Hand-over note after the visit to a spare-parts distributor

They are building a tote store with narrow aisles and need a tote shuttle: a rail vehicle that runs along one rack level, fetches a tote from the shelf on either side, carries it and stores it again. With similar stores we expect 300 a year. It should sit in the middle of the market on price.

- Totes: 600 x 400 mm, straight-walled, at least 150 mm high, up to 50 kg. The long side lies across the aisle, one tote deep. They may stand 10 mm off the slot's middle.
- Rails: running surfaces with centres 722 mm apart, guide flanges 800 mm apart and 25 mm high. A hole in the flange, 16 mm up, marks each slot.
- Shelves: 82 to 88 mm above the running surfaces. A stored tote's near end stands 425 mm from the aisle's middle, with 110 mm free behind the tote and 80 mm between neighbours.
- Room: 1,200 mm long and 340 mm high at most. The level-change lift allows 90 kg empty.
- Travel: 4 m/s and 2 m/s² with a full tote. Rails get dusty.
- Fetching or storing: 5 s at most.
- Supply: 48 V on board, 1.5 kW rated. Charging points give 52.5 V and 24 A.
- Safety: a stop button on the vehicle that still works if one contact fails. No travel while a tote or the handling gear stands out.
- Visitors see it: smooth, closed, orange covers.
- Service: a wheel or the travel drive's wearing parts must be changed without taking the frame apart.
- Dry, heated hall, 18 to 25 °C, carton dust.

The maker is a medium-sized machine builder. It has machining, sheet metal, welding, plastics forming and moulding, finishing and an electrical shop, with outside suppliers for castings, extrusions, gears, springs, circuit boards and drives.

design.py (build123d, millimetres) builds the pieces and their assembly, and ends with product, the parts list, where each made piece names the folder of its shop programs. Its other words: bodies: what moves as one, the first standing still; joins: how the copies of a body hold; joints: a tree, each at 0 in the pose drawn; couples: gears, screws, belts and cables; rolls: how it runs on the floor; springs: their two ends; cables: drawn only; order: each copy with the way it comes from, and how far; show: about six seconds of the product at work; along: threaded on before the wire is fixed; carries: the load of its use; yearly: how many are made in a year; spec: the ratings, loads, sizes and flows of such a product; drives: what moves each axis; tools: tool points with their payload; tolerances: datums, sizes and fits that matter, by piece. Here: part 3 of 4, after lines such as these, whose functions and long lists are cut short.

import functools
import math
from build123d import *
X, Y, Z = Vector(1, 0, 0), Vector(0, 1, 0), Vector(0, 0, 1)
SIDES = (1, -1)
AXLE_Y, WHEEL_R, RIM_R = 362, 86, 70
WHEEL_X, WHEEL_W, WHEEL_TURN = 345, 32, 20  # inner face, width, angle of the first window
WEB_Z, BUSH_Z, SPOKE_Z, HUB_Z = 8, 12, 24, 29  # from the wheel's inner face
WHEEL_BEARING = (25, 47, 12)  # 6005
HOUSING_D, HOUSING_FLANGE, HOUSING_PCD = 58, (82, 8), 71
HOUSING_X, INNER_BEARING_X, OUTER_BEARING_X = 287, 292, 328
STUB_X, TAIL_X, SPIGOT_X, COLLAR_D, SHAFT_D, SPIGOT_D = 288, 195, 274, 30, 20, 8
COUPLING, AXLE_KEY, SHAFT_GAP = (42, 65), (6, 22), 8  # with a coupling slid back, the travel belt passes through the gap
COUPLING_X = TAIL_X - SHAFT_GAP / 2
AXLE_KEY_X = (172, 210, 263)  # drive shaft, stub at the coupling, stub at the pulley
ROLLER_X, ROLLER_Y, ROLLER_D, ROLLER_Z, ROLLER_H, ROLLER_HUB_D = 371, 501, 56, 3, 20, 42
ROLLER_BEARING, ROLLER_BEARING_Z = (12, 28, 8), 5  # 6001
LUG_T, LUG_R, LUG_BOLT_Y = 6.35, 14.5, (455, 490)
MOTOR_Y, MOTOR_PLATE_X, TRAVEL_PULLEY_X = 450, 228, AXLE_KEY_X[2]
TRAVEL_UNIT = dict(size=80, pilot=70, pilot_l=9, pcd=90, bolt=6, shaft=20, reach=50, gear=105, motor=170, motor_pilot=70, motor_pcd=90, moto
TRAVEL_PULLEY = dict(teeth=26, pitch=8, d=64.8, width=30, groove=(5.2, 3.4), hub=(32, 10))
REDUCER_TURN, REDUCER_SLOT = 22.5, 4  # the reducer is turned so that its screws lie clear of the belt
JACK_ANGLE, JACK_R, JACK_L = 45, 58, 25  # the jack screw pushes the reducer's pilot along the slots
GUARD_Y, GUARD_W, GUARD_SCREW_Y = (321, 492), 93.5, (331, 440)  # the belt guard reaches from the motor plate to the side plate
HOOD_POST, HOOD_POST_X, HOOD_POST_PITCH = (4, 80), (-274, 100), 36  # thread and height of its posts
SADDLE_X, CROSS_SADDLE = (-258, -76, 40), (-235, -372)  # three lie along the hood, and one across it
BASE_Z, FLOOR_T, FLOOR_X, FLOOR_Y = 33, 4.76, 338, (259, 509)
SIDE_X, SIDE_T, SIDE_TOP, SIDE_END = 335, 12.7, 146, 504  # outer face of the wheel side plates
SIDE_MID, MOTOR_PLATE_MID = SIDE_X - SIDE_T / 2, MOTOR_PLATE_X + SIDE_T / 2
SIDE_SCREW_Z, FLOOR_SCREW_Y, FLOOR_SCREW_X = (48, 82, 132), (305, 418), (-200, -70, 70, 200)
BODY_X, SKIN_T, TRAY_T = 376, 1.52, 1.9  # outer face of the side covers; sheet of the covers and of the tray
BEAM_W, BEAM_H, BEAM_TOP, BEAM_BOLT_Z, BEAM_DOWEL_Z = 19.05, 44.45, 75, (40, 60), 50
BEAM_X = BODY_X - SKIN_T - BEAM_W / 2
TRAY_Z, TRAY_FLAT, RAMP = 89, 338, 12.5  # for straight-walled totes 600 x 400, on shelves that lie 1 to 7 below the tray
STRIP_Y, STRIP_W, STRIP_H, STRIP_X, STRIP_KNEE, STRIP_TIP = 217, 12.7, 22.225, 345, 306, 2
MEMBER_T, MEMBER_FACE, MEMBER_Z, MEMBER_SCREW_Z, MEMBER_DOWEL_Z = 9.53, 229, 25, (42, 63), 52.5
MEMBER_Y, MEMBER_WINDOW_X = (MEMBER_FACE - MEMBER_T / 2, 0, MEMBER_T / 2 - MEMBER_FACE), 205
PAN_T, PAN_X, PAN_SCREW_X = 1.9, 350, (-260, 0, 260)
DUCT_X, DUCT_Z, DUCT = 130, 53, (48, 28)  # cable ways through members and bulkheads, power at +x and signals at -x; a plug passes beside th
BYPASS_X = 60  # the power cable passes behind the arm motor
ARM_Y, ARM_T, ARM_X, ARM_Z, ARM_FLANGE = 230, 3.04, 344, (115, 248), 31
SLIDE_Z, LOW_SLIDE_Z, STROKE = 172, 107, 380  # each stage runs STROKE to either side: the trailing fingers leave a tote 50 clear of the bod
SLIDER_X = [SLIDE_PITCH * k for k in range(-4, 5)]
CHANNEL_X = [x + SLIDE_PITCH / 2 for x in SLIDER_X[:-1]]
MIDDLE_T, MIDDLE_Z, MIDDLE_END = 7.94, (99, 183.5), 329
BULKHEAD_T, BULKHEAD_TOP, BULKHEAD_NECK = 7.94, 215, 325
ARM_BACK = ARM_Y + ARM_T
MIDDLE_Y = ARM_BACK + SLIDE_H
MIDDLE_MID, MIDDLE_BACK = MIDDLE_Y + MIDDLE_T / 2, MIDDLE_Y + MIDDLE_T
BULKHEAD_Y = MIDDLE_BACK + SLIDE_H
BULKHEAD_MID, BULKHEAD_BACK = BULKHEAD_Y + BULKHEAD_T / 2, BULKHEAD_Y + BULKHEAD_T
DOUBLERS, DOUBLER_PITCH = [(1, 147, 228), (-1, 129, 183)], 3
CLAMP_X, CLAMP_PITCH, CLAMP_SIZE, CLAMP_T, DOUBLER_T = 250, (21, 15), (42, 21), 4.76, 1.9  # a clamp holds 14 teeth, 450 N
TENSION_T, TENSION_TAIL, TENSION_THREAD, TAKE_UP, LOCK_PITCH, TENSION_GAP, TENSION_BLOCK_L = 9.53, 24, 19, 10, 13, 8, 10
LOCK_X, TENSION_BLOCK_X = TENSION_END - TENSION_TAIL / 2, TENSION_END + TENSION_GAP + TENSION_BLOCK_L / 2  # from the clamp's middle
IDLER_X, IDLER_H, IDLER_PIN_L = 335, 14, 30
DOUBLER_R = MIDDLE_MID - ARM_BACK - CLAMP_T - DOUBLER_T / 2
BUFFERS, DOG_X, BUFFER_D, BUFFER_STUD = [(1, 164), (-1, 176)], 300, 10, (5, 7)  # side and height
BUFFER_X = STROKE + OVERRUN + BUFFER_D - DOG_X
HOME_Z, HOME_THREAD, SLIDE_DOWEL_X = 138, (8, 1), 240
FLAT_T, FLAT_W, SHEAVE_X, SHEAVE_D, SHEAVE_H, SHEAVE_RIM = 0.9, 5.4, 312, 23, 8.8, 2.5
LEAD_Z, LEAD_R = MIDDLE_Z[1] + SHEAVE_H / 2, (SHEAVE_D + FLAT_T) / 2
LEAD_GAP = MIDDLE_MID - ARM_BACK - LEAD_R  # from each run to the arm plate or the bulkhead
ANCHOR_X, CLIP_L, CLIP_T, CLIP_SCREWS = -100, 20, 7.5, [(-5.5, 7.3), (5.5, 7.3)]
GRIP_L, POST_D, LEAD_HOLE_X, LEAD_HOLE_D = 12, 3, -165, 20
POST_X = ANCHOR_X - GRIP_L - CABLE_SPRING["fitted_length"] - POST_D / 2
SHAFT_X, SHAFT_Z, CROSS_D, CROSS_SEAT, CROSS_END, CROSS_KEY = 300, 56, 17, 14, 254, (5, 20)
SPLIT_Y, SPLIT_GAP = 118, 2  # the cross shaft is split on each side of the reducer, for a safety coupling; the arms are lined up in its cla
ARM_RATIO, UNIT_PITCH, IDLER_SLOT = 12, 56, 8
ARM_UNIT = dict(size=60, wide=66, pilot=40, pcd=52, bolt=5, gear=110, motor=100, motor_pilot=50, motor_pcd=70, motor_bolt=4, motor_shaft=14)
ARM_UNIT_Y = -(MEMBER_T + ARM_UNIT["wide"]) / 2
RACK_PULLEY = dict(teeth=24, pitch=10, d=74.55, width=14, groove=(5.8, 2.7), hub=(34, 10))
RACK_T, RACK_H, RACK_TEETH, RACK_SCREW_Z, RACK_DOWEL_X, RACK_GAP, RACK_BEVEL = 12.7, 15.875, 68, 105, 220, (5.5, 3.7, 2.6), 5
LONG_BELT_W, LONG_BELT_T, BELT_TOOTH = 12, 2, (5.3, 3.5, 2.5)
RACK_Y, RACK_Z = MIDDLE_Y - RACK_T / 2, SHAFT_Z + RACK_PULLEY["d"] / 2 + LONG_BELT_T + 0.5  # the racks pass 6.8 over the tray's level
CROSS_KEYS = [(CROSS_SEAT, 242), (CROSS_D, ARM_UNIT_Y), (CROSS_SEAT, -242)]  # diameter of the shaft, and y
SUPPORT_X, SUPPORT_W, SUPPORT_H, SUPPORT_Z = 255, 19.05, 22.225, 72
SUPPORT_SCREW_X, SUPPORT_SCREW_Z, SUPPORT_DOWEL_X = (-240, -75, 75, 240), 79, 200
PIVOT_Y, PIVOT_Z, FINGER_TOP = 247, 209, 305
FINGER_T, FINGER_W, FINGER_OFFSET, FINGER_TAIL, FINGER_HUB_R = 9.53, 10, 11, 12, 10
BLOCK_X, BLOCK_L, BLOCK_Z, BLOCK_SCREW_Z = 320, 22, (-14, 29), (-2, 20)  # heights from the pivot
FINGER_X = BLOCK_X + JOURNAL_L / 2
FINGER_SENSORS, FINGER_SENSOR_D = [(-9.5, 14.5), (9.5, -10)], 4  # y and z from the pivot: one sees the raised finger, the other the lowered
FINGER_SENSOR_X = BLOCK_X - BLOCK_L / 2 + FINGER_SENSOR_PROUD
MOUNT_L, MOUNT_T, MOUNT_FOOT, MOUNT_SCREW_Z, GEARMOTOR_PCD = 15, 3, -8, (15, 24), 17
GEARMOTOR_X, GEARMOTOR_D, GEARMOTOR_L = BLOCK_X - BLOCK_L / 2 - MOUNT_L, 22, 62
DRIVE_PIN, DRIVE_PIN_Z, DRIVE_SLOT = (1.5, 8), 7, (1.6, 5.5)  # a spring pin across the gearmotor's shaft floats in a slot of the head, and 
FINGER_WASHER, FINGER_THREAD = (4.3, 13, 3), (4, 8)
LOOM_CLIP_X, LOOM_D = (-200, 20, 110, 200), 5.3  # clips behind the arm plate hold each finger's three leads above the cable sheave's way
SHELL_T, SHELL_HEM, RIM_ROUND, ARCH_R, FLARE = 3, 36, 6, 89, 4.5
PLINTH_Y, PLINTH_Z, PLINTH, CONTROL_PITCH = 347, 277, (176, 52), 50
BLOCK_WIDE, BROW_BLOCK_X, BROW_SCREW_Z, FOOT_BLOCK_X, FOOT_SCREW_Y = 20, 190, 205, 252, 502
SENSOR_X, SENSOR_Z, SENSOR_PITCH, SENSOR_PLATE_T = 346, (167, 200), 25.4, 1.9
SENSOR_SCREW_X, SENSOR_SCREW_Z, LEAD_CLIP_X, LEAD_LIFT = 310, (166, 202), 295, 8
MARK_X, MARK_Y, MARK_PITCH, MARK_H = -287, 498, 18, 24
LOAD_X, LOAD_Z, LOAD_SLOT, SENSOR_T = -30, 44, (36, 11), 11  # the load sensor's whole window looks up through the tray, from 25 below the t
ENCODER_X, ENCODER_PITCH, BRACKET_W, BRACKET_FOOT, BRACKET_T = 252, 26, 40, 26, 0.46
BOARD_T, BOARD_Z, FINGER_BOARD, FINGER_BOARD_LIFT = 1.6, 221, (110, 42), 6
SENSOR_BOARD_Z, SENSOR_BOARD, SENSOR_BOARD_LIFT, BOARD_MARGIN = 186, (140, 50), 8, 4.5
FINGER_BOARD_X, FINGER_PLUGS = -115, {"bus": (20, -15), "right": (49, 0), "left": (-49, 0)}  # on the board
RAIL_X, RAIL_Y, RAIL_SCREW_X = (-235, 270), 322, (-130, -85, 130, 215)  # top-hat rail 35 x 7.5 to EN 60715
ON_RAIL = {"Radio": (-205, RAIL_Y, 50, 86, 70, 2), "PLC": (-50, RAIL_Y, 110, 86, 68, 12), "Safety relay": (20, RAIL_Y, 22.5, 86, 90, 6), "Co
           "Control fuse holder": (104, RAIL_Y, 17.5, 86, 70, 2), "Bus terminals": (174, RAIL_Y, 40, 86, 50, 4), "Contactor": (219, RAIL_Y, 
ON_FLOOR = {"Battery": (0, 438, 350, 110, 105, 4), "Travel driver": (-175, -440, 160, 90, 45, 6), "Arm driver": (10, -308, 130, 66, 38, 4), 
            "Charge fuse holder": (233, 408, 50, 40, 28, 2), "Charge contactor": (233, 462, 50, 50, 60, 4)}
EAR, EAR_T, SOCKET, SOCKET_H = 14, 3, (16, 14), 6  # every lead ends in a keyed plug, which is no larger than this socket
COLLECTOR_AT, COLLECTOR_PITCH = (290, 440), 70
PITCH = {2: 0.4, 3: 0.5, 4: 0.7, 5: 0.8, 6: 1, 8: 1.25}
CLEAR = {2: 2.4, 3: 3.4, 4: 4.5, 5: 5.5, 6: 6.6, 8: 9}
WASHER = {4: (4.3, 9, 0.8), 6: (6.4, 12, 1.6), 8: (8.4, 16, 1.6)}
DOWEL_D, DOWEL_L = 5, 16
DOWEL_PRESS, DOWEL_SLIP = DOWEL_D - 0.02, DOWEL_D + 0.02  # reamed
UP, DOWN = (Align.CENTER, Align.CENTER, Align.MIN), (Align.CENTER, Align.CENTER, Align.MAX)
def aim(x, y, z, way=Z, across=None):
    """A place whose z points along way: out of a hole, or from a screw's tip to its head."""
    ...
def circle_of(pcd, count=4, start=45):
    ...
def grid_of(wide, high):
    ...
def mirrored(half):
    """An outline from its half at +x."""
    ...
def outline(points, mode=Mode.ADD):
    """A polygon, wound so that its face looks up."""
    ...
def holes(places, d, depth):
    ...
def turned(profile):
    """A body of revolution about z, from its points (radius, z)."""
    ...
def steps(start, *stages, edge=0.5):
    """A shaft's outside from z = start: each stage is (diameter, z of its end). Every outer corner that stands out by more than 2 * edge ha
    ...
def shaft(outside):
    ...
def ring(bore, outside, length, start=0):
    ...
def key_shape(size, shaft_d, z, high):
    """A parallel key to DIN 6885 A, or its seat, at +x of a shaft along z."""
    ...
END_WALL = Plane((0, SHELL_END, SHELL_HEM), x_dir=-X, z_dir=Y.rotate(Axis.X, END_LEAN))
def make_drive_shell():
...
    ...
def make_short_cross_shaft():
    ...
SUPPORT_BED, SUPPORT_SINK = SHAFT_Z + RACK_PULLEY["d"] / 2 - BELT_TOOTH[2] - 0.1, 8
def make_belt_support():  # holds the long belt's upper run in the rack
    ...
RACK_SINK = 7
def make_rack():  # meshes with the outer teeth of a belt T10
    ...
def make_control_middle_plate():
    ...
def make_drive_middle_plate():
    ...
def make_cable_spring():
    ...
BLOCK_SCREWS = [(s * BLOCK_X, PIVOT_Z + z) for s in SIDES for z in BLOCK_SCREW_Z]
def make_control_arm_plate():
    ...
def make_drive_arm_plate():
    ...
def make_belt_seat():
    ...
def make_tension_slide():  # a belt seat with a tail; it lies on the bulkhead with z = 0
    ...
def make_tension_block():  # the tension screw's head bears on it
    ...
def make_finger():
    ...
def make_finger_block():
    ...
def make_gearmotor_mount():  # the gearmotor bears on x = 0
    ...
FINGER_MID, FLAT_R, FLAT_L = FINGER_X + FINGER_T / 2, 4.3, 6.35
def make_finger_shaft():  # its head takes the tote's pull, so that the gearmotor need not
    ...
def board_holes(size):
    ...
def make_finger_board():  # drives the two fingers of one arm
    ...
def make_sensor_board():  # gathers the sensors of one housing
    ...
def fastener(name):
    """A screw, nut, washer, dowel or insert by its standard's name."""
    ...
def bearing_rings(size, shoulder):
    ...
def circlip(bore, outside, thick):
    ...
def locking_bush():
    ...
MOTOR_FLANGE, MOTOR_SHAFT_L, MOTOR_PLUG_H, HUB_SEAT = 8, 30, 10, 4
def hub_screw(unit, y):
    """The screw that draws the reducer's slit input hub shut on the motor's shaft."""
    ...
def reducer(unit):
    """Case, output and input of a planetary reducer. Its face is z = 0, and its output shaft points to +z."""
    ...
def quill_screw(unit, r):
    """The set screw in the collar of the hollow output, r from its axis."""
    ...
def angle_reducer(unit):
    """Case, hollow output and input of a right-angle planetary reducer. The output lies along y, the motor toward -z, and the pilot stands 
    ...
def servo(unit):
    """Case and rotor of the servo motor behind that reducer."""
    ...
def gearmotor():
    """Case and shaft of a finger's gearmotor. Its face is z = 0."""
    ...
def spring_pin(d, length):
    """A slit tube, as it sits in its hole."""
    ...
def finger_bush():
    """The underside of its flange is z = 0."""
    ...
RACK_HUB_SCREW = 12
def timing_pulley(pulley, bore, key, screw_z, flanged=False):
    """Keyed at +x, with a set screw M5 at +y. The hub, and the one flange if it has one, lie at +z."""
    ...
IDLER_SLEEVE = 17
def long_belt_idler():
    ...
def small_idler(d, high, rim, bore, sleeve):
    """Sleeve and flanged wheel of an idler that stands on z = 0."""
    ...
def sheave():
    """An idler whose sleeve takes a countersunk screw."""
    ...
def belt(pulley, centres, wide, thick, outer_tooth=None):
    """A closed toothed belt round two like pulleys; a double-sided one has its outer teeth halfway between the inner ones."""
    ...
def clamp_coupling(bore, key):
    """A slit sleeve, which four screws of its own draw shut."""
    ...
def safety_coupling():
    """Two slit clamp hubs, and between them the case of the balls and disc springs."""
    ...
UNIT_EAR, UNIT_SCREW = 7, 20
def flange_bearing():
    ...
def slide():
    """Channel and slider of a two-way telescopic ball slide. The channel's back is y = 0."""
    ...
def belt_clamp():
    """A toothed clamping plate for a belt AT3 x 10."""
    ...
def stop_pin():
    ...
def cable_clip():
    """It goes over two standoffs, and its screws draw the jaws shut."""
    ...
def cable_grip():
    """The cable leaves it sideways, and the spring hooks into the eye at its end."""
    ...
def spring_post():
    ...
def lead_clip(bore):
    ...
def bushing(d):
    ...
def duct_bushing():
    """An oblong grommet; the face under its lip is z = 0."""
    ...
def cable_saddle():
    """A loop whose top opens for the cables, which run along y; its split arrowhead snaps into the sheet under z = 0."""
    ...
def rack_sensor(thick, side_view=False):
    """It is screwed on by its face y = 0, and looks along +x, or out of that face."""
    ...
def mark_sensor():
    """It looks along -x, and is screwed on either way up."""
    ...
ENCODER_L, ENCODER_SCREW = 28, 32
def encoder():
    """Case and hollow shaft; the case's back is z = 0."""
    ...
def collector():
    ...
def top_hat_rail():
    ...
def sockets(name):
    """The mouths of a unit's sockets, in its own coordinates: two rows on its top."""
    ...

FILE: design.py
def electric_unit(name):
    """A unit that clips on the top-hat rail, or that is screwed to the floor by its ears."""
    _, _, length, width, high, count = {**ON_RAIL, **ON_FLOOR}[name]
    with BuildPart() as unit:
        with Locations((0, 0, high)):
            Box(length, width, high - 3 * (name in ON_RAIL), align=DOWN)
        chamfer(unit.faces().sort_by(Axis.Z)[-1].edges(), 1.5)
        with Locations(*sockets(name)):
            Box(min(2 * length / count - 1.5, SOCKET[0]), SOCKET[1], SOCKET_H + 1, align=DOWN)
        if name in ON_RAIL:
            with BuildSketch(Plane.YZ):
                outline(mirrored([(18.5, 3), (16.9, 6), (16.9, 6.5), (17.5, 6.5), (17.5, 7.5)]))
            extrude(amount=length, both=True, mode=Mode.SUBTRACT)
        else:
            Box(length + 2 * EAR, width, EAR_T, align=UP)
            holes([(u, v, EAR_T) for u, v in grid_of(length + EAR, width - EAR)], CLEAR[4], EAR_T)
        if "driver" in name:
            with Locations((0, 0, high)), GridLocations(8, 0, int(length / 8) - 1, 1):
                Box(4, width - 44, 16, mode=Mode.SUBTRACT)
        if name == "Radio":
            add(shaft(steps(high, (9, high + 85))))
    return unit.part


CONTROL_DEPTH, CONTROL_D = 45, 22


def control(name):
    """A 22 mm panel control; the panel's face is z = 0."""
    with BuildPart() as body:
        Cylinder(CONTROL_D / 2, CONTROL_DEPTH, align=DOWN)
        if name == "Main switch":
            with BuildSketch():
                RectangleRounded(32, 32, 2)
            extrude(amount=2.5)
            with BuildSketch():
                RectangleRounded(19, 19, 3)
            extrude(amount=14, taper=3)
        else:
            add(shaft(steps(0, (29, 3 if name == "Stop switch" else 5.5), edge=0.8)))
    return body.part


def stop_button():
    with BuildPart() as cap:
        add(turned([(0, 3), (14.5, 3), (14.5, 14), (20, 15.5), (20, 20), (12, 22), (0, 22)]))
        fillet(cap.edges().filter_by(GeomType.CIRCLE).group_by(SortBy.RADIUS)[-1], 1.8)
    return cap.part


def selector_knob():
    with BuildPart() as knob:
        with Locations((0, 0, 5.5)):
            Cylinder(12.5, 1.2, align=UP)
        with BuildSketch(Plane.XY.offset(5.5)):
            RectangleRounded(22, 5, 1.5, rotation=55)
        extrude(amount=15)
    return knob.part


def panel_nut(d):
    with BuildPart() as nut:
        with BuildSketch():
            RegularPolygon(d / 2 + 2.5, 8, major_radius=False)
            Circle(d / 2, mode=Mode.SUBTRACT)
        extrude(amount=6)
    return nut.part


def spacer_post(high, stud):
    with BuildPart() as post:
        Cylinder(3, high, align=UP)
        if stud:
            Cylinder(1.5, stud, align=DOWN)
        holes([(0, 0, high)], 3, 5.5)
    return post.part


HOOD_STUD, HOOD_THREAD = 6, 10


def hood_post():
    d, high = HOOD_POST
    with BuildPart() as post:
        with BuildSketch():
            RegularPolygon(3.5, 6, major_radius=False)
        extrude(amount=high)
        Cylinder(d / 2, HOOD_STUD, align=DOWN)
        holes([(0, 0, high)], d, HOOD_THREAD)
    return post.part


# ---------------------------------------------------------------- where every copy sits

HALF_TURN = Rot(0, 0, 180)


def ends(places, drive_places=None):
    """At the control end, then at the drive end."""
    places = list(places)
    return places + [HALF_TURN * p for p in (places if drive_places is None else drive_places)]


def handed(places):
    return ends(places(1), places(-1))


def corners(places):
    """At the corners +x +y, -x +y, -x -y and +x -y; places(s) gives those of one side of the control end."""
    return ends(p for s in SIDES for p in places(s))


def on(place, *spots):
    """Places given in a piece's own coordinates."""
    return [p * spot for p in (place if isinstance(place, list) else [place]) for spot in spots]


def unit_place(name):
    x, y, *_ = {**ON_RAIL, **ON_FLOOR}[name]
    return Pos(x, y, BASE_Z)


AXLES = corners(lambda s: [aim(0, AXLE_Y, WHEEL_R, X * s, -Y)])
WHEELS = on(AXLES, Pos(0, 0, WHEEL_X) * Rot(0, 0, WHEEL_TURN))
ROLLERS = corners(lambda s: [Pos(s * ROLLER_X, ROLLER_Y)])
PIVOTS = corners(lambda s: [aim(0, PIVOT_Y, PIVOT_Z, X * s, Y)])
MOUNTS = corners(lambda s: [Pos(s * GEARMOTOR_X, PIVOT_Y, PIVOT_Z) * Rot(0, 0, 90 - 90 * s)])
DRIVE_AXLE = AXLES[3]
TRAVEL_AXIS = aim(MOTOR_PLATE_X, -MOTOR_Y, WHEEL_R, X, Y)
TRAVEL_AT = TRAVEL_AXIS * Rot(0, 0, -REDUCER_TURN)
GUARD_AT = HALF_TURN * Pos(-MOTOR_PLATE_X - GUARD_W / 2)
ARM_AT = aim(SHAFT_X, ARM_UNIT_Y, SHAFT_Z, X, Z)
CROSS_HALVES = [aim(SHAFT_X, 0, SHAFT_Z, Y * s, -X) for s in SIDES]
CROSS_AT = CROSS_HALVES[0]
# Each travel pulley stops with its hub on a shoulder; their flanges lie on opposite sides, so that the belt slides on
AXLE_PULLEY, MOTOR_PULLEY = DRIVE_AXLE * Pos(0, 0, TRAVEL_PULLEY_X), TRAVEL_AXIS * Pos(0, 0, TRAVEL_PULLEY_X - MOTOR_PLATE_X) * Rot(180, 0, 0)
RACK_PULLEYS = [aim(SHAFT_X, s * RACK_Y, SHAFT_Z, Y * s, -X) for s in SIDES]
LONG_IDLERS = [aim(-SHAFT_X, s * RACK_Y, SHAFT_Z, Y * s, X) for s in SIDES]
FLANGE_BEARINGS = [aim(SHAFT_X, s * (MEMBER_FACE - MEMBER_T), SHAFT_Z, -Y * s, X * s) for s in SIDES]
COUPLINGS = on(DRIVE_AXLE, *(Pos(0, 0, s * COUPLING_X) for s in SIDES))
ENCODER_AT = aim(-ENCODER_X, AXLE_Y, WHEEL_R, -X, -Y)
PANELS = ends([END_WALL.location])
CONTROLS = [Pos(k * CONTROL_PITCH, PLINTH_Y, PLINTH_Z) for k in (1, 0, -1)]
IDLERS = handed(lambda hand: [Pos(-hand * side * IDLER_X, MIDDLE_MID, z - IDLER_H / 2) for side, z, _ in DOUBLERS])
SHEAVES = ends([Pos(SHEAVE_X, MIDDLE_MID, MIDDLE_Z[1])])
ARM_SEATS = handed(lambda hand: [aim(hand * side * CLAMP_X, ARM_BACK, z, Y, X) for side, z, _ in DOUBLERS])
TENSIONERS, FIXED_SEATS = (handed(lambda hand: [aim(hand * side * x, BULKHEAD_Y, z, -Y, X * hand)]) for side, z, x in DOUBLERS)
FINGER_POSTS, SENSOR_POSTS = ends([aim(FINGER_BOARD_X, ARM_BACK, BOARD_Z, Y, -X)]), ends([aim(0, BULKHEAD_BACK, SENSOR_BOARD_Z, Y, -X)])
FINGER_BOARDS, SENSOR_BOARDS = on(FINGER_POSTS, Pos(0, 0, FINGER_BOARD_LIFT)), on(SENSOR_POSTS, Pos(0, 0, SENSOR_BOARD_LIFT))
CLIPS = ends([aim(ANCHOR_X - CLIP_L / 2, ARM_BACK, LEAD_Z, Y, -X)])
DUCTS = [*(place for y, way in ((MEMBER_FACE - MEMBER_T, -Y), (BULKHEAD_BACK, Y)) for place in ends(aim(s * DUCT_X, y, DUCT_Z, way, X) for s in SIDES)),
         *(aim(x, MEMBER_T / 2, DUCT_Z, Y, X) for x in (BYPASS_X, -DUCT_X))]  # in the cross members, the bulkheads and the middle member
LOAD_AT = aim(LOAD_X, MEMBER_T / 2, LOAD_Z, -X, Z)
SLIDES = ends([Pos(0, MIDDLE_Y, SLIDE_Z), Pos(0, BULKHEAD_Y, LOW_SLIDE_Z)])
FLOOR_UNDER, SENSOR_Y = BASE_Z - FLOOR_T, BULKHEAD_BACK + SENSOR_PLATE_T
SENSORS = [corners(lambda s: [Pos(s * SENSOR_X, SENSOR_Y, z) * Rot(0, 90 - 90 * s, 0)]) for z in SENSOR_Z]
MARKS = [Pos(MARK_X, s * MARK_Y, FLOOR_UNDER - MARK_H / 2) * Rot(90 - 90 * s, 0, 0) for s in SIDES]
BROW_SPOTS = ends(aim(s * BROW_BLOCK_X, BULKHEAD_BACK, BROW_SCREW_Z, -Y) for s in SIDES)
FOOT_SPOTS = ends(aim(s * FOOT_BLOCK_X, FOOT_SCREW_Y, BASE_Z, -Z) for s in SIDES)


def radial(r, z=0):
    return aim(0, r, z, Y)


AT = {
    "Control shell": [Pos()], "Drive shell": [HALF_TURN], "End panel": PANELS,
    "Brow block": ends(Pos(s * BROW_BLOCK_X) for s in SIDES), "Foot block": ends(Pos(s * FOOT_BLOCK_X) for s in SIDES),
    "Side beam": ends([Pos(BEAM_X)]), "Cross member": [Pos(0, y) for y in MEMBER_Y[::2]], "Middle member": [Pos()], "Bulkhead": ends([Pos(0, BULKHEAD_Y)]),
    "Side plate": corners(lambda s: [Pos(s * SIDE_MID)]), "Motor plate": [HALF_TURN * Pos(-MOTOR_PLATE_MID)], "Belt guard": [GUARD_AT],
    "Control floor": [Pos(0, 0, BASE_Z)], "Drive floor": [HALF_TURN * Pos(0, 0, BASE_Z)], "Belly pan": [Pos(0, 0, MEMBER_Z)],
    "Tray": [Pos(0, 0, TRAY_Z)], "Side cover": ends([Pos(BODY_X)]), "Guide strip": ends([Pos(0, STRIP_Y, TRAY_Z)]),
    "Sensor plate": corners(lambda s: [Pos(0, SENSOR_Y - SENSOR_PLATE_T / 2) * Rot(0, 0, 90 - 90 * s)]),
    "Encoder bracket": [Pos(-ENCODER_X, AXLE_Y, BASE_Z)], "Axle hood": [Pos(HOOD_MID, -AXLE_Y)], "Hood post": [Pos(x, y, BASE_Z) for x, y in HOOD_POSTS],
    "Cable saddle": [Pos(x, y, HOOD_TOP) * Rot(0, 0, 90 * (x in SADDLE_X)) for x, y in SADDLE_SPOTS],
    "Wheel": WHEELS, "Tyre": WHEELS, "Locking bush": on(WHEELS, Pos(0, 0, BUSH_Z)), "Bearing housing": AXLES,
    **dict.fromkeys(["Bearing spacer", "Inner spacer"], on(AXLES, Pos(0, 0, INNER_BEARING_X + WHEEL_BEARING[2]))), "Idler stub": AXLES[:2], "Drive stub": AXLES[2:], "Drive shaft": [DRIVE_AXLE],
    **dict.fromkeys(["Wheel bearing inner ring", "Wheel bearing outer ring"], on(AXLES, Pos(0, 0, OUTER_BEARING_X), Pos(0, 0, INNER_BEARING_X))),
    "Housing circlip": on(AXLES, Pos(0, 0, INNER_BEARING_X - 1.75)), "Stub circlip": on(AXLES, Pos(0, 0, INNER_BEARING_X - 1.2)),
    "Axle key": on(DRIVE_AXLE, *(Pos(0, 0, z) for z in (AXLE_KEY_X[2], AXLE_KEY_X[1], AXLE_KEY_X[0], -AXLE_KEY_X[0], -AXLE_KEY_X[1]))),
    "Coupling": COUPLINGS, "Travel pulley": [AXLE_PULLEY, MOTOR_PULLEY], "Travel belt": [aim(TRAVEL_PULLEY_X, -(AXLE_Y + MOTOR_Y) / 2, WHEEL_R, X, Y)],
    **dict.fromkeys(["Travel reducer", "Travel reducer input", "Travel motor", "Travel rotor"], [TRAVEL_AT]), "Travel reducer output": [TRAVEL_AXIS],
    "Roller lug": corners(lambda s: [Pos(0, 0, BASE_Z - LUG_T / 2) * Rot(0, 90 - 90 * s, 0)]),
    "Roller hub": ROLLERS, "Roller tread": ROLLERS, "Roller pin": ROLLERS, "Roller spacer": on(ROLLERS, Pos(0, 0, ROLLER_SEAT_Z)),
    **dict.fromkeys(["Roller bearing inner ring", "Roller bearing outer ring"], on(ROLLERS, Pos(0, 0, ROLLER_BEARING_Z + ROLLER_BEARING[2]), Pos(0, 0, ROLLER_BEARING_Z))),
    **dict.fromkeys(["Arm reducer", "Arm reducer output", "Arm reducer input", "Arm motor", "Arm rotor"], [ARM_AT]),
    "Cross shaft": [CROSS_AT], "Short cross shaft": CROSS_HALVES, "Safety coupling": on(CROSS_HALVES, Pos(0, 0, SPLIT_Y)),
    "Cross key": on(CROSS_AT, *(Pos((d - CROSS_D) / 2, 0, y) for d, y in CROSS_KEYS)), "Flange bearing": FLANGE_BEARINGS, "Flange bearing ring": FLANGE_BEARINGS,

    "Rack pulley": RACK_PULLEYS, "Long idler": LONG_IDLERS, "Long idler sleeve": LONG_IDLERS, "Long belt": ends([aim(0, RACK_Y, SHAFT_Z, Y, X)]),
    "Belt support": ends([Pos(0, MEMBER_FACE)]), "Rack": ends([Pos(0, RACK_Y)]), "Slide channel": SLIDES, "Slider": SLIDES,
    "Control middle plate": [Pos(0, MIDDLE_MID)], "Drive middle plate": [HALF_TURN * Pos(0, MIDDLE_MID)],
    "Control arm plate": [Pos(0, ARM_Y)], "Drive arm plate": [HALF_TURN * Pos(0, ARM_Y)],
    "Doubling idler": IDLERS, "Doubling idler sleeve": IDLERS, "Cable sheave": SHEAVES, "Cable sheave sleeve": SHEAVES,
    "Belt seat": ARM_SEATS + FIXED_SEATS, "Belt clamp": on(ARM_SEATS + FIXED_SEATS + TENSIONERS, Pos(0, 0, CLAMP_T)),
    "Tension slide": TENSIONERS, "Tension block": on(TENSIONERS, Pos(TENSION_BLOCK_X)),
    "Buffer": ends(aim(-s * DOG_X, MIDDLE_BACK, z, Y) for s, z in BUFFERS) + ends(aim(s * BUFFER_X, BULKHEAD_Y, z, -Y) for s, z in BUFFERS),
    "Cable clip": CLIPS, "Cable grip": ends([aim(ANCHOR_X - GRIP_L / 2, BULKHEAD_Y, LEAD_Z, -Y, X)]),
    "Cable spring": ends([aim(ANCHOR_X - GRIP_L, BULKHEAD_Y - LEAD_GAP, LEAD_Z, -X)]), "Spring post": ends([aim(POST_X, BULKHEAD_Y, LEAD_Z, -Y)]),
    "Home magnet": ends([aim(0, MIDDLE_BACK, HOME_Z, -Y)]), "Home sensor": ends([aim(0, BULKHEAD_Y, HOME_Z, Y)]),
    "Finger": corners(lambda s: [Pos(s * FINGER_MID, PIVOT_Y, PIVOT_Z)]), "Finger block": corners(lambda s: [Pos(s * BLOCK_X, PIVOT_Y, PIVOT_Z)]),
    "Finger shaft": PIVOTS, "Finger bush": on(PIVOTS, aim(0, 0, BLOCK_X + BLOCK_L / 2), aim(0, 0, BLOCK_X - BLOCK_L / 2, -Z)), "Gearmotor mount": MOUNTS,
    **dict.fromkeys(["Finger gearmotor", "Finger gearmotor shaft"], on(PIVOTS, Pos(0, 0, GEARMOTOR_X))),
    "Finger washer": on(PIVOTS, Pos(0, 0, FINGER_X + FINGER_T)), "Drive pin": on(PIVOTS, aim(0, -DRIVE_PIN[1] / 2, GEARMOTOR_X + DRIVE_PIN_Z, Y, Z)),
    "Finger sensor": corners(lambda s: [aim(s * FINGER_SENSOR_X, PIVOT_Y + y, PIVOT_Z + z, X * s) for y, z in FINGER_SENSORS]),
    "Finger board": FINGER_BOARDS, "Weld standoff": ends([*on(FINGER_POSTS[0], *map(Pos, board_holes(FINGER_BOARD))), *on(CLIPS[0], *map(Pos, CLIP_SCREWS))]),
    "Sensor board": SENSOR_BOARDS, "Board standoff": on(SENSOR_POSTS, *(Pos(*p) for p in board_holes(SENSOR_BOARD))),
    "Overhang sensor": SENSORS[0], "Slot sensor": SENSORS[1], "Load sensor": [LOAD_AT], "Mark sensor": MARKS, "Encoder": [ENCODER_AT], "Encoder hub": [ENCODER_AT],
    "Top-hat rail": [Pos(0, RAIL_Y, BASE_Z)], **{name: [unit_place(name)] for name in {**ON_RAIL, **ON_FLOOR}},
    "Charging collector": [Pos(*COLLECTOR_AT, FLOOR_UNDER)],
    "Duct bushing": DUCTS, "Lead bushing": ends([aim(LEAD_HOLE_X, BULKHEAD_BACK, LEAD_Z, Y)]), "Lead clip": corners(lambda s: [aim(s * LEAD_CLIP_X, BULKHEAD_BACK, z, Y, X) for z in SENSOR_Z]),
    "Loom clip": ends(aim(x, ARM_BACK, BOARD_Z, Y, X) for x in LOOM_CLIP_X),
    "Stop switch": CONTROLS[:1], "Stop button": CONTROLS[:1], "Mode switch": CONTROLS[1:2], "Mode knob": CONTROLS[1:2], "Main switch": CONTROLS[2:],
    "Panel nut": on(CONTROLS, aim(0, 0, -SHELL_T, -Z)),
}

# Every screw in metal is set with medium-strength thread locker; the idler nuts have nylon inserts.
DOWEL = f"ISO2338 {DOWEL_D}x{DOWEL_L}"
FASTENERS = {
    "Member dowel": (DOWEL, ends(aim(MEMBER_END + DOWEL_L / 2, y, MEMBER_DOWEL_Z, -X) for y in MEMBER_Y)),
    "Beam dowel": (DOWEL, ends(aim(BEAM_X, s * (BULKHEAD_BACK - DOWEL_L), BEAM_DOWEL_Z, Y * s) for s in SIDES)),
    "Bulkhead dowel": (DOWEL, ends([*(aim(x, BULKHEAD_BACK, z, -Y) for x, z in SLIDE_DOWELS), *(aim(x, BULKHEAD_Y, z, Y) for x, z in SIDE_DOWELS)])),
    "Support dowel": (DOWEL, ends(aim(s * SUPPORT_DOWEL_X, MEMBER_FACE - MEMBER_T, SUPPORT_SCREW_Z, Y) for s in SIDES)),
    "Rack dowel": (DOWEL, ends(aim(s * RACK_DOWEL_X, MIDDLE_BACK, RACK_SCREW_Z, -Y) for s in SIDES)),
    "Member screw": ("ISO4762 M5x25", ends(aim(BEAM_X + BEAM_W / 2 - 6, y, z, X) for y in MEMBER_Y for z in MEMBER_SCREW_Z)),
    "Beam bolt": ("ISO7380 M8x25", ends(aim(s * BEAM_X, BULKHEAD_BACK, z, Y) for s in SIDES for z in BEAM_BOLT_Z)),
    "Side plate screw": ("ISO10642 M6x20", ends(aim(s * SIDE_MID, BULKHEAD_Y, z, -Y) for s in SIDES for z in SIDE_SCREW_Z)),
    "Motor plate screw": ("ISO10642 M6x20", [aim(MOTOR_PLATE_MID, -BULKHEAD_Y, z, Y) for z in SIDE_SCREW_Z[:2]]),
    "Floor screw": ("ISO7380 M6x16", ends(aim(s * SIDE_MID, y, FLOOR_UNDER, -Z) for s in SIDES for y in FLOOR_SCREW_Y)),
    "Motor foot screw": ("ISO7380 M6x16", [aim(MOTOR_PLATE_MID, -y, FLOOR_UNDER, -Z) for y in MOTOR_PLATE_SCREW_Y]),
    "Guard screw": ("ISO7380 M4x8", on(GUARD_AT, *map(Pos, GUARD_SCREWS))),
    "Hood screw": ("ISO7380 M4x8", [Pos(x, y, HOOD_TOP) for x, y in HOOD_POSTS]),
    "Floor edge screw": ("ISO7380 M4x12", ends(aim(x, BULKHEAD_MID, FLOOR_UNDER, -Z) for x in FLOOR_SCREW_X)),
    "Pan screw": ("ISO7380 M4x10", [aim(x, y, MEMBER_Z - PAN_T, -Z) for x, y in PAN_SCREWS]),
    "Cover screw": ("ISO7380 M3x8", ends(aim(BODY_X, y, z, X) for y, z in COVER_SCREWS)),
    "Strip screw": ("ISO4762 M4x25", ends(Pos(x, y, TRAY_Z + STRIP_H - STRIP_SINK) for x, y in STRIP_SCREWS)),
    "Housing screw": ("ISO4762 M6x20", on(AXLES, *(aim(u, v, SIDE_X - SIDE_T, -Z) for u, v in circle_of(HOUSING_PCD)))),
    "Lug bolt": ("ISO4762 M6x20", corners(lambda s: [aim(s * SIDE_MID, y, BASE_Z - LUG_T, -Z) for y in LUG_BOLT_Y])),
    "Roller washer": ("ISO7089 M8", on(ROLLERS, Pos(0, 0, BASE_Z))),
    "Roller bolt": ("ISO4017 M8x16", on(ROLLERS, Pos(0, 0, BASE_Z + WASHER[8][2]))),
    "Travel reducer washer": ("ISO7089 M6", on(TRAVEL_AT, *(Pos(u, v, SIDE_T) for u, v in circle_of(TRAVEL_UNIT["pcd"])))),
    "Travel reducer screw": ("ISO7380 M6x25", on(TRAVEL_AT, *(Pos(u, v, SIDE_T + WASHER[6][2]) for u, v in circle_of(TRAVEL_UNIT["pcd"])))),
    "Jack screw": (f"ISO4026 M6x{JACK_L}", [HALF_TURN * jack(-MOTOR_PLATE_MID, TRAVEL_UNIT["pilot"] / 2 + JACK_L)]),
    "Travel motor screw": ("ISO4762 M5x16", on(TRAVEL_AT, *(aim(u, v, -TRAVEL_UNIT["gear"] - MOTOR_FLANGE, -Z) for u, v in circle_of(TRAVEL_UNIT["motor_pcd"])))),
    "Arm reducer screw": ("ISO4762 M5x20", member_face(ARM_REDUCER_SCREWS)),
    "Arm motor screw": ("ISO4762 M4x16", on(ARM_AT, *(aim(u, v, -ARM_UNIT["gear"] - MOTOR_FLANGE, -Z) for u, v in circle_of(ARM_UNIT["motor_pcd"])))),
    "Hub screw": ("ISO4762 M4x12", [TRAVEL_AT * hub_screw(TRAVEL_UNIT, HUB_SEAT), ARM_AT * hub_screw(ARM_UNIT, HUB_SEAT)]),
    "Axle set screw": ("ISO4026 M5x8", on([AXLE_PULLEY, MOTOR_PULLEY], radial(SHAFT_D / 2 + 8))),
    "Pulley set screw": ("ISO4026 M5x8", on(RACK_PULLEYS, radial(CROSS_SEAT / 2 + 8, RACK_HUB_SCREW))),
    "Quill set screw": ("ISO4026 M4x4", [ARM_AT * quill_screw(ARM_UNIT, CROSS_D / 2 + 4)]),
    "Bearing set screw": ("ISO4026 M4x4", on(FLANGE_BEARINGS, radial(CROSS_D / 2 + 4, UNIT_SCREW))),
    "Flange bearing screw": ("ISO4762 M6x16", on(FLANGE_BEARINGS, *(Pos(s * UNIT_PITCH / 2, 0, UNIT_EAR) for s in SIDES))),
    "Idler bolt": ("ISO4762 M8x40", on(LONG_IDLERS, Pos(0, 0, MEMBER_FACE - RACK_Y + IDLER_SLEEVE))),
    "Idler washer": ("ISO7089 M8", on(LONG_IDLERS, aim(0, 0, MEMBER_FACE - RACK_Y - MEMBER_T, -Z))),
    "Idler nut": ("ISO7040 M8", on(LONG_IDLERS, aim(0, 0, MEMBER_FACE - RACK_Y - MEMBER_T - WASHER[8][2], -Z))),
    "Support screw": ("ISO4762 M4x20", ends(aim(x, MEMBER_FACE + SUPPORT_W - SUPPORT_SINK, SUPPORT_SCREW_Z, Y) for x in SUPPORT_SCREW_X)),
    "Fixed slide screw": ("ISO4762 M4x12", ends(aim(x, BULKHEAD_BACK, LOW_SLIDE_Z, Y) for x in CHANNEL_X)),
    "Low slider screw": ("ISO10642 M4x12", ends(aim(x, MIDDLE_Y, LOW_SLIDE_Z, -Y) for x in SLIDER_X)),
    "Channel screw": ("ISO10642 M4x12", ends(aim(x, MIDDLE_BACK, SLIDE_Z, Y) for x in CHANNEL_X)),
    "Arm plate screw": ("ISO10642 M4x8", ends(aim(x, ARM_Y, SLIDE_Z, -Y) for x in SLIDER_X)),
    "Rack screw": ("ISO4762 M4x12", ends(aim(x, MIDDLE_Y - RACK_T + RACK_SINK, RACK_SCREW_Z, -Y) for x in CHANNEL_X)),
    "Idler pin": (f"ISO2338 {DOWEL_D}x{IDLER_PIN_L}", on(IDLERS, Pos(0, 0, (IDLER_H - IDLER_PIN_L) / 2))),
    "Sheave screw": ("ISO10642 M4x16", on(SHEAVES, Pos(0, 0, SHEAVE_H))),
    "Clip screw": ("ISO7380 M3x6", on(CLIPS, *(Pos(u, v, CLIP_T) for u, v in CLIP_SCREWS))),
    "Arm clamp screw": ("ISO10642 M3x12", on(ARM_SEATS, *(aim(u, v, -ARM_T, -Z) for u, v in grid_of(*CLAMP_PITCH)))),
    "Fixed clamp screw": ("ISO4762 M3x16", on(FIXED_SEATS, *(aim(u, v, -BULKHEAD_T, -Z) for u, v in grid_of(*CLAMP_PITCH)))),
    "Sliding clamp screw": ("ISO4762 M3x8", on(TENSIONERS, *(aim(u, v, 0, -Z) for u, v in grid_of(*CLAMP_PITCH)))),
    "Lock washer": ("ISO7089 M4", on(TENSIONERS, *(aim(LOCK_X, s * LOCK_PITCH / 2, -BULKHEAD_T, -Z) for s in SIDES))),
    "Lock screw": ("ISO4762 M4x16", on(TENSIONERS, *(aim(LOCK_X, s * LOCK_PITCH / 2, -BULKHEAD_T - WASHER[4][2], -Z) for s in SIDES))),
    "Tension block screw": ("ISO4762 M4x16", on(TENSIONERS, *(aim(TENSION_BLOCK_X, s * LOCK_PITCH / 2, -BULKHEAD_T, -Z) for s in SIDES))),
    "Tension screw": ("ISO4762 M4x30", on(TENSIONERS, aim(TENSION_BLOCK_X + TENSION_BLOCK_L / 2, 0, TENSION_T / 2, X))),
    "Home sensor nut": ("ISO4035 M8x1", ends([aim(0, BULKHEAD_BACK, HOME_Z, Y)])),
    "Block screw": ("ISO10642 M4x10", ends(aim(x, ARM_Y, z, -Y) for x, z in BLOCK_SCREWS)),
    "Mount screw": ("ISO4762 M3x20", on(MOUNTS, *(aim(0, 0, z, -X) for z in MOUNT_SCREW_Z))),
    "Gearmotor screw": ("ISO10642 M2x6", on(MOUNTS, *(aim(MOUNT_T, s * GEARMOTOR_PCD / 2, 0, X) for s in SIDES))),
    "Finger set screw": ("ISO4026 M4x5", on(PIVOTS, aim(FLAT_R + 5, 0, FINGER_MID, X))),
    "Finger screw": ("ISO7380 M4x10", on(PIVOTS, Pos(0, 0, FINGER_X + FINGER_T + FINGER_WASHER[2]))),
    "Finger board screw": ("ISO7380 M3x6", on(FINGER_BOARDS, *(Pos(u, v, BOARD_T) for u, v in board_holes(FINGER_BOARD)))),
    "Sensor board screw": ("ISO7380 M3x6", on(SENSOR_BOARDS, *(Pos(u, v, BOARD_T) for u, v in board_holes(SENSOR_BOARD)))),
    "Sensor screw": ("ISO7380 M3x8", corners(lambda s: [aim(s * (SENSOR_X + 3), BULKHEAD_BACK, z + t * SENSOR_PITCH / 2, -Y) for z in SENSOR_Z for t in SIDES])),
    "Sensor plate screw": ("ISO7380 M4x8", corners(lambda s: [aim(s * SENSOR_SCREW_X, SENSOR_Y, z, Y) for z in SENSOR_SCREW_Z])),
    "Load sensor screw": ("ISO7380 M3x16", [aim(x, -MEMBER_T / 2, z, -Y) for x, z in LOAD_SCREWS]),
    "Mark sensor screw": ("ISO4762 M3x10", [Pos(MARK_X + s * MARK_PITCH / 2, t * MARK_Y, BASE_Z) for t in SIDES for s in SIDES]),
    "Encoder screw": ("ISO7380 M3x6", on(ENCODER_AT, *(aim(s * ENCODER_PITCH / 2, 0, -BRACKET_T, -Z) for s in SIDES))),
    "Encoder set screw": ("ISO4026 M3x3", on(ENCODER_AT, radial(SPIGOT_D / 2 + 3, ENCODER_SCREW))),
    "Bracket screw": ("ISO7380 M4x6", [Pos(x, y, BASE_Z + BRACKET_T) for x, y in BRACKET_SCREWS]),
    "Rail screw": ("ISO7380 M4x6", [Pos(x, RAIL_Y, BASE_Z + 1) for x in RAIL_SCREW_X]),
    "Unit screw": ("ISO4762 M4x8", [Pos(x, y, BASE_Z + EAR_T) for name in ON_FLOOR for x, y in ear_holes(name)]),
    "Collector screw": ("ISO4762 M5x12", [Pos(x, y, BASE_Z) for x, y in COLLECTOR_SCREWS]),
    "Brow insert": ("INSERT M5x8", BROW_SPOTS), "Foot insert": ("INSERT M5x8", FOOT_SPOTS),
    "Brow screw": ("ISO10642 M5x16", on(BROW_SPOTS, Pos(0, 0, BULKHEAD_T))), "Foot screw": ("ISO7380 M5x12", on(FOOT_SPOTS, Pos(0, 0, FLOOR_T))),
}
AT.update({name: places for name, (_, places) in FASTENERS.items()})


def copies(name, piece=None):
    """A piece at each of its places; a fastener is found by its name."""
    piece = piece or fastener(FASTENERS[name][0])
    return [place * piece for place in AT[name]]


if __name__ == "__main__":
    wheel_inner, wheel_outer = bearing_rings(WHEEL_BEARING, 32)
    roller_inner, roller_outer = bearing_rings(ROLLER_BEARING, 17.1)
    travel_case, travel_output, travel_input = reducer(TRAVEL_UNIT)
    arm_case, arm_output, arm_input = angle_reducer(ARM_UNIT)
    travel_motor, travel_rotor = servo(TRAVEL_UNIT)
    arm_motor, arm_rotor = servo(ARM_UNIT)
    finger_motor, finger_output = gearmotor()
    flange_case, flange_ring = flange_bearing()
    long_sleeve, long_wheel = long_belt_idler()
    idler_sleeve, idler_wheel = small_idler(2 * DOUBLER_R - DOUBLER_T, IDLER_H, 1.7, DOWEL_SLIP, 8)
    sheave_sleeve, sheave_wheel = sheave()
    slide_channel, slider = slide()
    encoder_case, encoder_hub = encoder()
    assembly = Compound(children=[
        *copies("Control shell", make_control_shell()),  # Control shell
        *copies("Drive shell", make_drive_shell()),  # Drive shell
        *copies("End panel", make_end_panel()),  # End panel
        *copies("Brow block", make_brow_block()),  # Brow block
        *copies("Foot block", make_foot_block()),  # Foot block
        *copies("Side beam", make_side_beam()),  # Side beam
        *copies("Cross member", make_cross_member()),  # Cross member
        *copies("Middle member", make_middle_member()),  # Middle member
        *copies("Bulkhead", make_bulkhead()),  # Bulkhead
        *copies("Side plate", make_side_plate()),  # Side plate
        *copies("Motor plate", make_motor_plate()),  # Motor plate
        *copies("Belt guard", make_belt_guard()),  # Belt guard
        *copies("Axle hood", make_axle_hood()),  # Axle hood
        *copies("Hood post", hood_post()),  # Hood post
        *copies("Cable saddle", cable_saddle()),  # Cable saddle
        *copies("Control floor", make_control_floor()),  # Control floor
        *copies("Drive floor", make_drive_floor()),  # Drive floor
        *copies("Belly pan", make_belly_pan()),  # Belly pan
        *copies("Tray", make_tray()),  # Tray
        *copies("Side cover", make_side_cover()),  # Side cover
        *copies("Guide strip", make_guide_strip()),  # Guide strip
        *copies("Sensor plate", make_sensor_plate()),  # Sensor plate
        *copies("Encoder bracket", make_encoder_bracket()),  # Encoder bracket
        *copies("Wheel", make_wheel()),  # Wheel
        *copies("Tyre", make_tyre()),  # Tyre
        *copies("Locking bush", locking_bush()),  # Locking bush
        *copies("Bearing housing", make_bearing_housing()),  # Bearing housing
        *copies("Bearing spacer", make_bearing_spacer()),  # Bearing spacer
        *copies("Inner spacer", make_inner_spacer()),  # Inner spacer
        *copies("Idler stub", make_idler_stub()),  # Idler stub
        *copies("Drive stub", make_drive_stub()),  # Drive stub
        *copies("Drive shaft", make_drive_shaft()),  # Drive shaft
        *copies("Wheel bearing inner ring", wheel_inner),  # Wheel bearing inner ring
        *copies("Wheel bearing outer ring", wheel_outer),  # Wheel bearing outer ring
        *copies("Housing circlip", circlip(42.5, HOUSING_GROOVE[0], 1.75)),  # Housing circlip
        *copies("Stub circlip", circlip(STUB_GROOVE[0], 29.5, 1.2)),  # Stub circlip
        *copies("Axle key", key_shape(AXLE_KEY, SHAFT_D, 0, AXLE_KEY[0])),  # Axle key
        *copies("Coupling", clamp_coupling(SHAFT_D, AXLE_KEY[0])),  # Coupling
        *copies("Travel pulley", timing_pulley(TRAVEL_PULLEY, SHAFT_D, AXLE_KEY[0], 0, flanged=True)),  # Travel pulley
        *copies("Travel belt", belt(TRAVEL_PULLEY, MOTOR_Y - AXLE_Y, 25, 2.2)),  # Travel belt
        *copies("Travel reducer", travel_case),  # Travel reducer
        *copies("Travel reducer output", travel_output),  # Travel reducer output
        *copies("Travel reducer input", travel_input),  # Travel reducer input
        *copies("Travel motor", travel_motor),  # Travel motor
        *copies("Travel rotor", travel_rotor),  # Travel rotor
        *copies("Roller lug", make_roller_lug()),  # Roller lug
        *copies("Roller hub", make_roller_hub()),  # Roller hub
        *copies("Roller tread", make_roller_tread()),  # Roller tread
        *copies("Roller pin", make_roller_pin()),  # Roller pin
        *copies("Roller spacer", make_roller_spacer()),  # Roller spacer
        *copies("Roller bearing inner ring", roller_inner),  # Roller bearing inner ring
        *copies("Roller bearing outer ring", roller_outer),  # Roller bearing outer ring
        *copies("Arm reducer", arm_case),  # Arm reducer
        *copies("Arm reducer output", arm_output),  # Arm reducer output
        *copies("Arm reducer input", arm_input),  # Arm reducer input
        *copies("Arm motor", arm_motor),  # Arm motor
        *copies("Arm rotor", arm_rotor),  # Arm rotor
        *copies("Cross shaft", make_cross_shaft()),  # Cross shaft
        *copies("Short cross shaft", make_short_cross_shaft()),  # Short cross shaft
        *copies("Safety coupling", safety_coupling()),  # Safety coupling
        *copies("Cross key", key_shape(CROSS_KEY, CROSS_D, 0, CROSS_KEY[0])),  # Cross key
        *copies("Flange bearing", flange_case),  # Flange bearing
        *copies("Flange bearing ring", flange_ring),  # Flange bearing ring
        *copies("Rack pulley", timing_pulley(RACK_PULLEY, CROSS_SEAT, CROSS_KEY[0], RACK_HUB_SCREW)),  # Rack pulley
        *copies("Long idler", long_wheel),  # Long idler
        *copies("Long idler sleeve", long_sleeve),  # Long idler sleeve
        *copies("Long belt", belt(RACK_PULLEY, 2 * SHAFT_X, LONG_BELT_W, LONG_BELT_T, BELT_TOOTH)),  # Long belt
        *copies("Belt support", make_belt_support()),  # Belt support
        *copies("Rack", make_rack()),  # Rack
        *copies("Slide channel", slide_channel),  # Slide channel
        *copies("Slider", slider),  # Slider
        *copies("Control middle plate", make_control_middle_plate()),  # Control middle plate
        *copies("Drive middle plate", make_drive_middle_plate()),  # Drive middle plate
        *copies("Control arm plate", make_control_arm_plate()),  # Control arm plate
        *copies("Drive arm plate", make_drive_arm_plate()),  # Drive arm plate
        *copies("Doubling idler", idler_wheel),  # Doubling idler
        *copies("Doubling idler sleeve", idler_sleeve),  # Doubling idler sleeve
        *copies("Cable sheave", sheave_wheel),  # Cable sheave
        *copies("Cable sheave sleeve", sheave_sleeve),  # Cable sheave sleeve
        *copies("Belt seat", make_belt_seat()),  # Belt seat
        *copies("Belt clamp", belt_clamp()),  # Belt clamp
        *copies("Tension slide", make_tension_slide()),  # Tension slide
        *copies("Tension block", make_tension_block()),  # Tension block
        *copies("Buffer", stop_pin()),  # Buffer
        *copies("Cable clip", cable_clip()),  # Cable clip
        *copies("Cable grip", cable_grip()),  # Cable grip
        *copies("Cable spring", make_cable_spring()),  # Cable spring
        *copies("Spring post", spring_post()),  # Spring post
        *copies("Home magnet", turned([(0, 0), (3, 0), (3, 3), (0, 3)])),  # Home magnet
        *copies("Home sensor", shaft(steps(0, (8, 30)))),  # Home sensor
        *copies("Finger", make_finger()),  # Finger
        *copies("Finger block", make_finger_block()),  # Finger block
        *copies("Finger shaft", make_finger_shaft()),  # Finger shaft
        *copies("Finger bush", finger_bush()),  # Finger bush
        *copies("Finger washer", ring(*FINGER_WASHER)),  # Finger washer
        *copies("Finger sensor", shaft(steps(0, (FINGER_SENSOR_D, BLOCK_L), edge=0.3))),  # Finger sensor
        *copies("Gearmotor mount", make_gearmotor_mount()),  # Gearmotor mount
        *copies("Finger gearmotor", finger_motor),  # Finger gearmotor
        *copies("Finger gearmotor shaft", finger_output),  # Finger gearmotor shaft
        *copies("Drive pin", spring_pin(*DRIVE_PIN)),  # Drive pin

        *copies("Finger board", make_finger_board()),  # Finger board
        *copies("Weld standoff", spacer_post(FINGER_BOARD_LIFT, 0)),  # Weld standoff
        *copies("Sensor board", make_sensor_board()),  # Sensor board
        *copies("Board standoff", spacer_post(SENSOR_BOARD_LIFT, 6)),  # Board standoff
        *copies("Overhang sensor", rack_sensor(SENSOR_T, side_view=True)),  # Overhang sensor
        *copies("Slot sensor", rack_sensor(17)),  # Slot sensor
        *copies("Load sensor", rack_sensor(SENSOR_T)),  # Load sensor
        *copies("Mark sensor", mark_sensor()),  # Mark sensor
        *copies("Encoder", encoder_case),  # Encoder
        *copies("Encoder hub", encoder_hub),  # Encoder hub
        *copies("Top-hat rail", top_hat_rail()),  # Top-hat rail
        *copies("Radio", electric_unit("Radio")),  # Radio
        *copies("PLC", electric_unit("PLC")),  # PLC
        *copies("Safety relay", electric_unit("Safety relay")),  # Safety relay
        *copies("Converter", electric_unit("Converter")),  # Converter
        *copies("Control fuse holder", electric_unit("Control fuse holder")),  # Control fuse holder
        *copies("Bus terminals", electric_unit("Bus terminals")),  # Bus terminals
        *copies("Contactor", electric_unit("Contactor")),  # Contactor
        *copies("Fuse holder", electric_unit("Fuse holder")),  # Fuse holder
        *copies("Battery", electric_unit("Battery")),  # Battery
        *copies("Travel driver", electric_unit("Travel driver")),  # Travel driver
        *copies("Arm driver", electric_unit("Arm driver")),  # Arm driver
        *copies("Brake resistor", electric_unit("Brake resistor")),  # Brake resistor
        *copies("Charge fuse holder", electric_unit("Charge fuse holder")),  # Charge fuse holder
        *copies("Charge contactor", electric_unit("Charge contactor")),  # Charge contactor
        *copies("Charging collector", collector()),  # Charging collector
        *copies("Duct bushing", duct_bushing()),  # Duct bushing
        *copies("Lead bushing", bushing(LEAD_HOLE_D)),  # Lead bushing
        *copies("Lead clip", lead_clip(3.6)),  # Lead clip
        *copies("Loom clip", lead_clip(LOOM_D)),  # Loom clip
        *copies("Stop switch", control("Stop switch")),  # Stop switch
        *copies("Stop button", stop_button()),  # Stop button
        *copies("Mode switch", control("Mode switch")),  # Mode switch
        *copies("Mode knob", selector_knob()),  # Mode knob
        *copies("Main switch", control("Main switch")),  # Main switch
        *copies("Panel nut", panel_nut(CONTROL_D)),  # Panel nut
        *copies("Member dowel"),  # Member dowel
        *copies("Beam dowel"),  # Beam dowel
        *copies("Bulkhead dowel"),  # Bulkhead dowel
        *copies("Support dowel"),  # Support dowel
        *copies("Rack dowel"),  # Rack dowel
        *copies("Member screw"),  # Member screw
        *copies("Beam bolt"),  # Beam bolt
        *copies("Side plate screw"),  # Side plate screw
        *copies("Motor plate screw"),  # Motor plate screw
        *copies("Floor screw"),  # Floor screw
        *copies("Motor foot screw"),  # Motor foot screw
        *copies("Guard screw"),  # Guard screw
        *copies("Hood screw"),  # Hood screw
        *copies("Floor edge screw"),  # Floor edge screw
        *copies("Pan screw"),  # Pan screw
        *copies("Cover screw"),  # Cover screw
        *copies("Strip screw"),  # Strip screw
        *copies("Housing screw"),  # Housing screw
        *copies("Lug bolt"),  # Lug bolt
        *copies("Roller washer"),  # Roller washer
        *copies("Roller bolt"),  # Roller bolt
        *copies("Travel reducer washer"),  # Travel reducer washer
        *copies("Travel reducer screw"),  # Travel reducer screw
        *copies("Jack screw"),  # Jack screw
        *copies("Travel motor screw"),  # Travel motor screw
        *copies("Arm reducer screw"),  # Arm reducer screw
        *copies("Arm motor screw"),  # Arm motor screw
        *copies("Hub screw"),  # Hub screw
        *copies("Axle set screw"),  # Axle set screw
        *copies("Pulley set screw"),  # Pulley set screw
        *copies("Quill set screw"),  # Quill set screw
        *copies("Bearing set screw"),  # Bearing set screw
        *copies("Flange bearing screw"),  # Flange bearing screw
        *copies("Idler bolt"),  # Idler bolt
        *copies("Idler washer"),  # Idler washer
        *copies("Idler nut"),  # Idler nut
        *copies("Support screw"),  # Support screw
        *copies("Fixed slide screw"),  # Fixed slide screw
        *copies("Low slider screw"),  # Low slider screw
        *copies("Channel screw"),  # Channel screw
        *copies("Arm plate screw"),  # Arm plate screw
        *copies("Rack screw"),  # Rack screw
        *copies("Idler pin"),  # Idler pin
        *copies("Sheave screw"),  # Sheave screw
        *copies("Clip screw"),  # Clip screw
        *copies("Arm clamp screw"),  # Arm clamp screw
        *copies("Fixed clamp screw"),  # Fixed clamp screw
        *copies("Sliding clamp screw"),  # Sliding clamp screw
        *copies("Lock washer"),  # Lock washer
        *copies("Lock screw"),  # Lock screw
        *copies("Tension block screw"),  # Tension block screw
        *copies("Tension screw"),  # Tension screw
        *copies("Home sensor nut"),  # Home sensor nut
        *copies("Block screw"),  # Block screw
        *copies("Mount screw"),  # Mount screw
        *copies("Gearmotor screw"),  # Gearmotor screw
        *copies("Finger set screw"),  # Finger set screw
        *copies("Finger screw"),  # Finger screw
        *copies("Finger board screw"),  # Finger board screw
        *copies("Sensor board screw"),  # Sensor board screw
        *copies("Sensor screw"),  # Sensor screw
        *copies("Sensor plate screw"),  # Sensor plate screw
        *copies("Load sensor screw"),  # Load sensor screw
        *copies("Mark sensor screw"),  # Mark sensor screw
        *copies("Encoder screw"),  # Encoder screw
        *copies("Encoder set screw"),  # Encoder set screw
        *copies("Bracket screw"),  # Bracket screw
        *copies("Rail screw"),  # Rail screw
        *copies("Unit screw"),  # Unit screw
        *copies("Collector screw"),  # Collector screw
        *copies("Brow insert"),  # Brow insert
        *copies("Foot insert"),  # Foot insert
        *copies("Brow screw"),  # Brow screw
        *copies("Foot screw"),  # Foot screw
    ])


# ---------------------------------------------------------------- the product

def each(*names, part=1, of=1):
    """The copies of these pieces; of them, share number part of so many equal shares."""
    return [f"{name}-{k + 1}" for name in names for size in [len(AT[name]) // of] for k in range((part - 1) * size, part * size)]


def corner(k, *names):
    return each(*names, part=k, of=4)


def end(k, *names):
    return each(*names, part=k, of=2)


def some(name, *numbers):
    return [f"{name}-{k}" for k in numbers]


def place_of(copy):
    name, _, number = copy.rpartition("-")
    return AT[name][int(number) - 1]


def xyz(v):
    return [round(c, 3) + 0.0 for c in Vector(v)]


def put(names, way, travel=60):
    return [{"put": names, "from": xyz(way), "travel": travel}]


def fit(names, travel=45, back=False):
    """Steps that bring copies in along their own z: screws, washers, bushes."""
    ways = {}
    for copy in names:
        ways.setdefault(tuple(xyz(place_of(copy).z_axis.direction * (-1 if back else 1))), []).append(copy)
    return [step for way, group in ways.items() for step in put(group, way, travel)]


def led(names, *moves):
    """A step whose way in has corners; the moves lead from the place outward."""
    return [{"put": names, "path": [xyz(move) for move in moves]}]


def first(*names):
    return [{"put": list(names)}]


def bench(name, steps, way, travel):
    """A group that is built aside, and then put in."""
    return [{"group": name, "steps": steps}, *put(["@" + name], way, travel)]


def looped(names):
    return [{"put": names, "in_place": "wound"}]


def female(d, start, stop, pitch=None):
    return {"male": False, "d": d, "pitch": pitch or PITCH[d], "from": xyz(start), "to": xyz(stop)}


def male(d, start, stop, pitch=None):
    return {**female(d, start, stop, pitch), "male": True}


def bought(name, grams, finish, material, threads=(), **more):
    return {"bought": name, "grams": grams, "finish": finish, "material": material, **({"threads": list(threads)} if threads else {}), **more}


def reducer_threads(unit, face=Pos()):
    return [*(female(unit["bolt"], (face * Pos(u, v, 0)).position, (face * Pos(u, v, -12)).position) for u, v in circle_of(unit["pcd"])),
            *(female(unit["motor_bolt"], (u, v, -unit["gear"]), (u, v, 12 - unit["gear"])) for u, v in circle_of(unit["motor_pcd"]))]


def hub_thread(unit):
    return [female(4, hub_screw(unit, -0.75).position, hub_screw(unit, -11).position)]


def pulley_thread(bore, outside, z=0):
    return [female(5, (0, outside / 2, z), (0, bore / 2, z))]


ALU, SHEET_ALU, STAINLESS, STEEL = "aluminium 6061-T6", "aluminium 5052-H32", "stainless steel 304", "steel C45"
ORANGE, BRIGHT, BLACK, TREAD = "#ec6a3c plastic", "aluminium", "black plastic", "#343436 rubber"
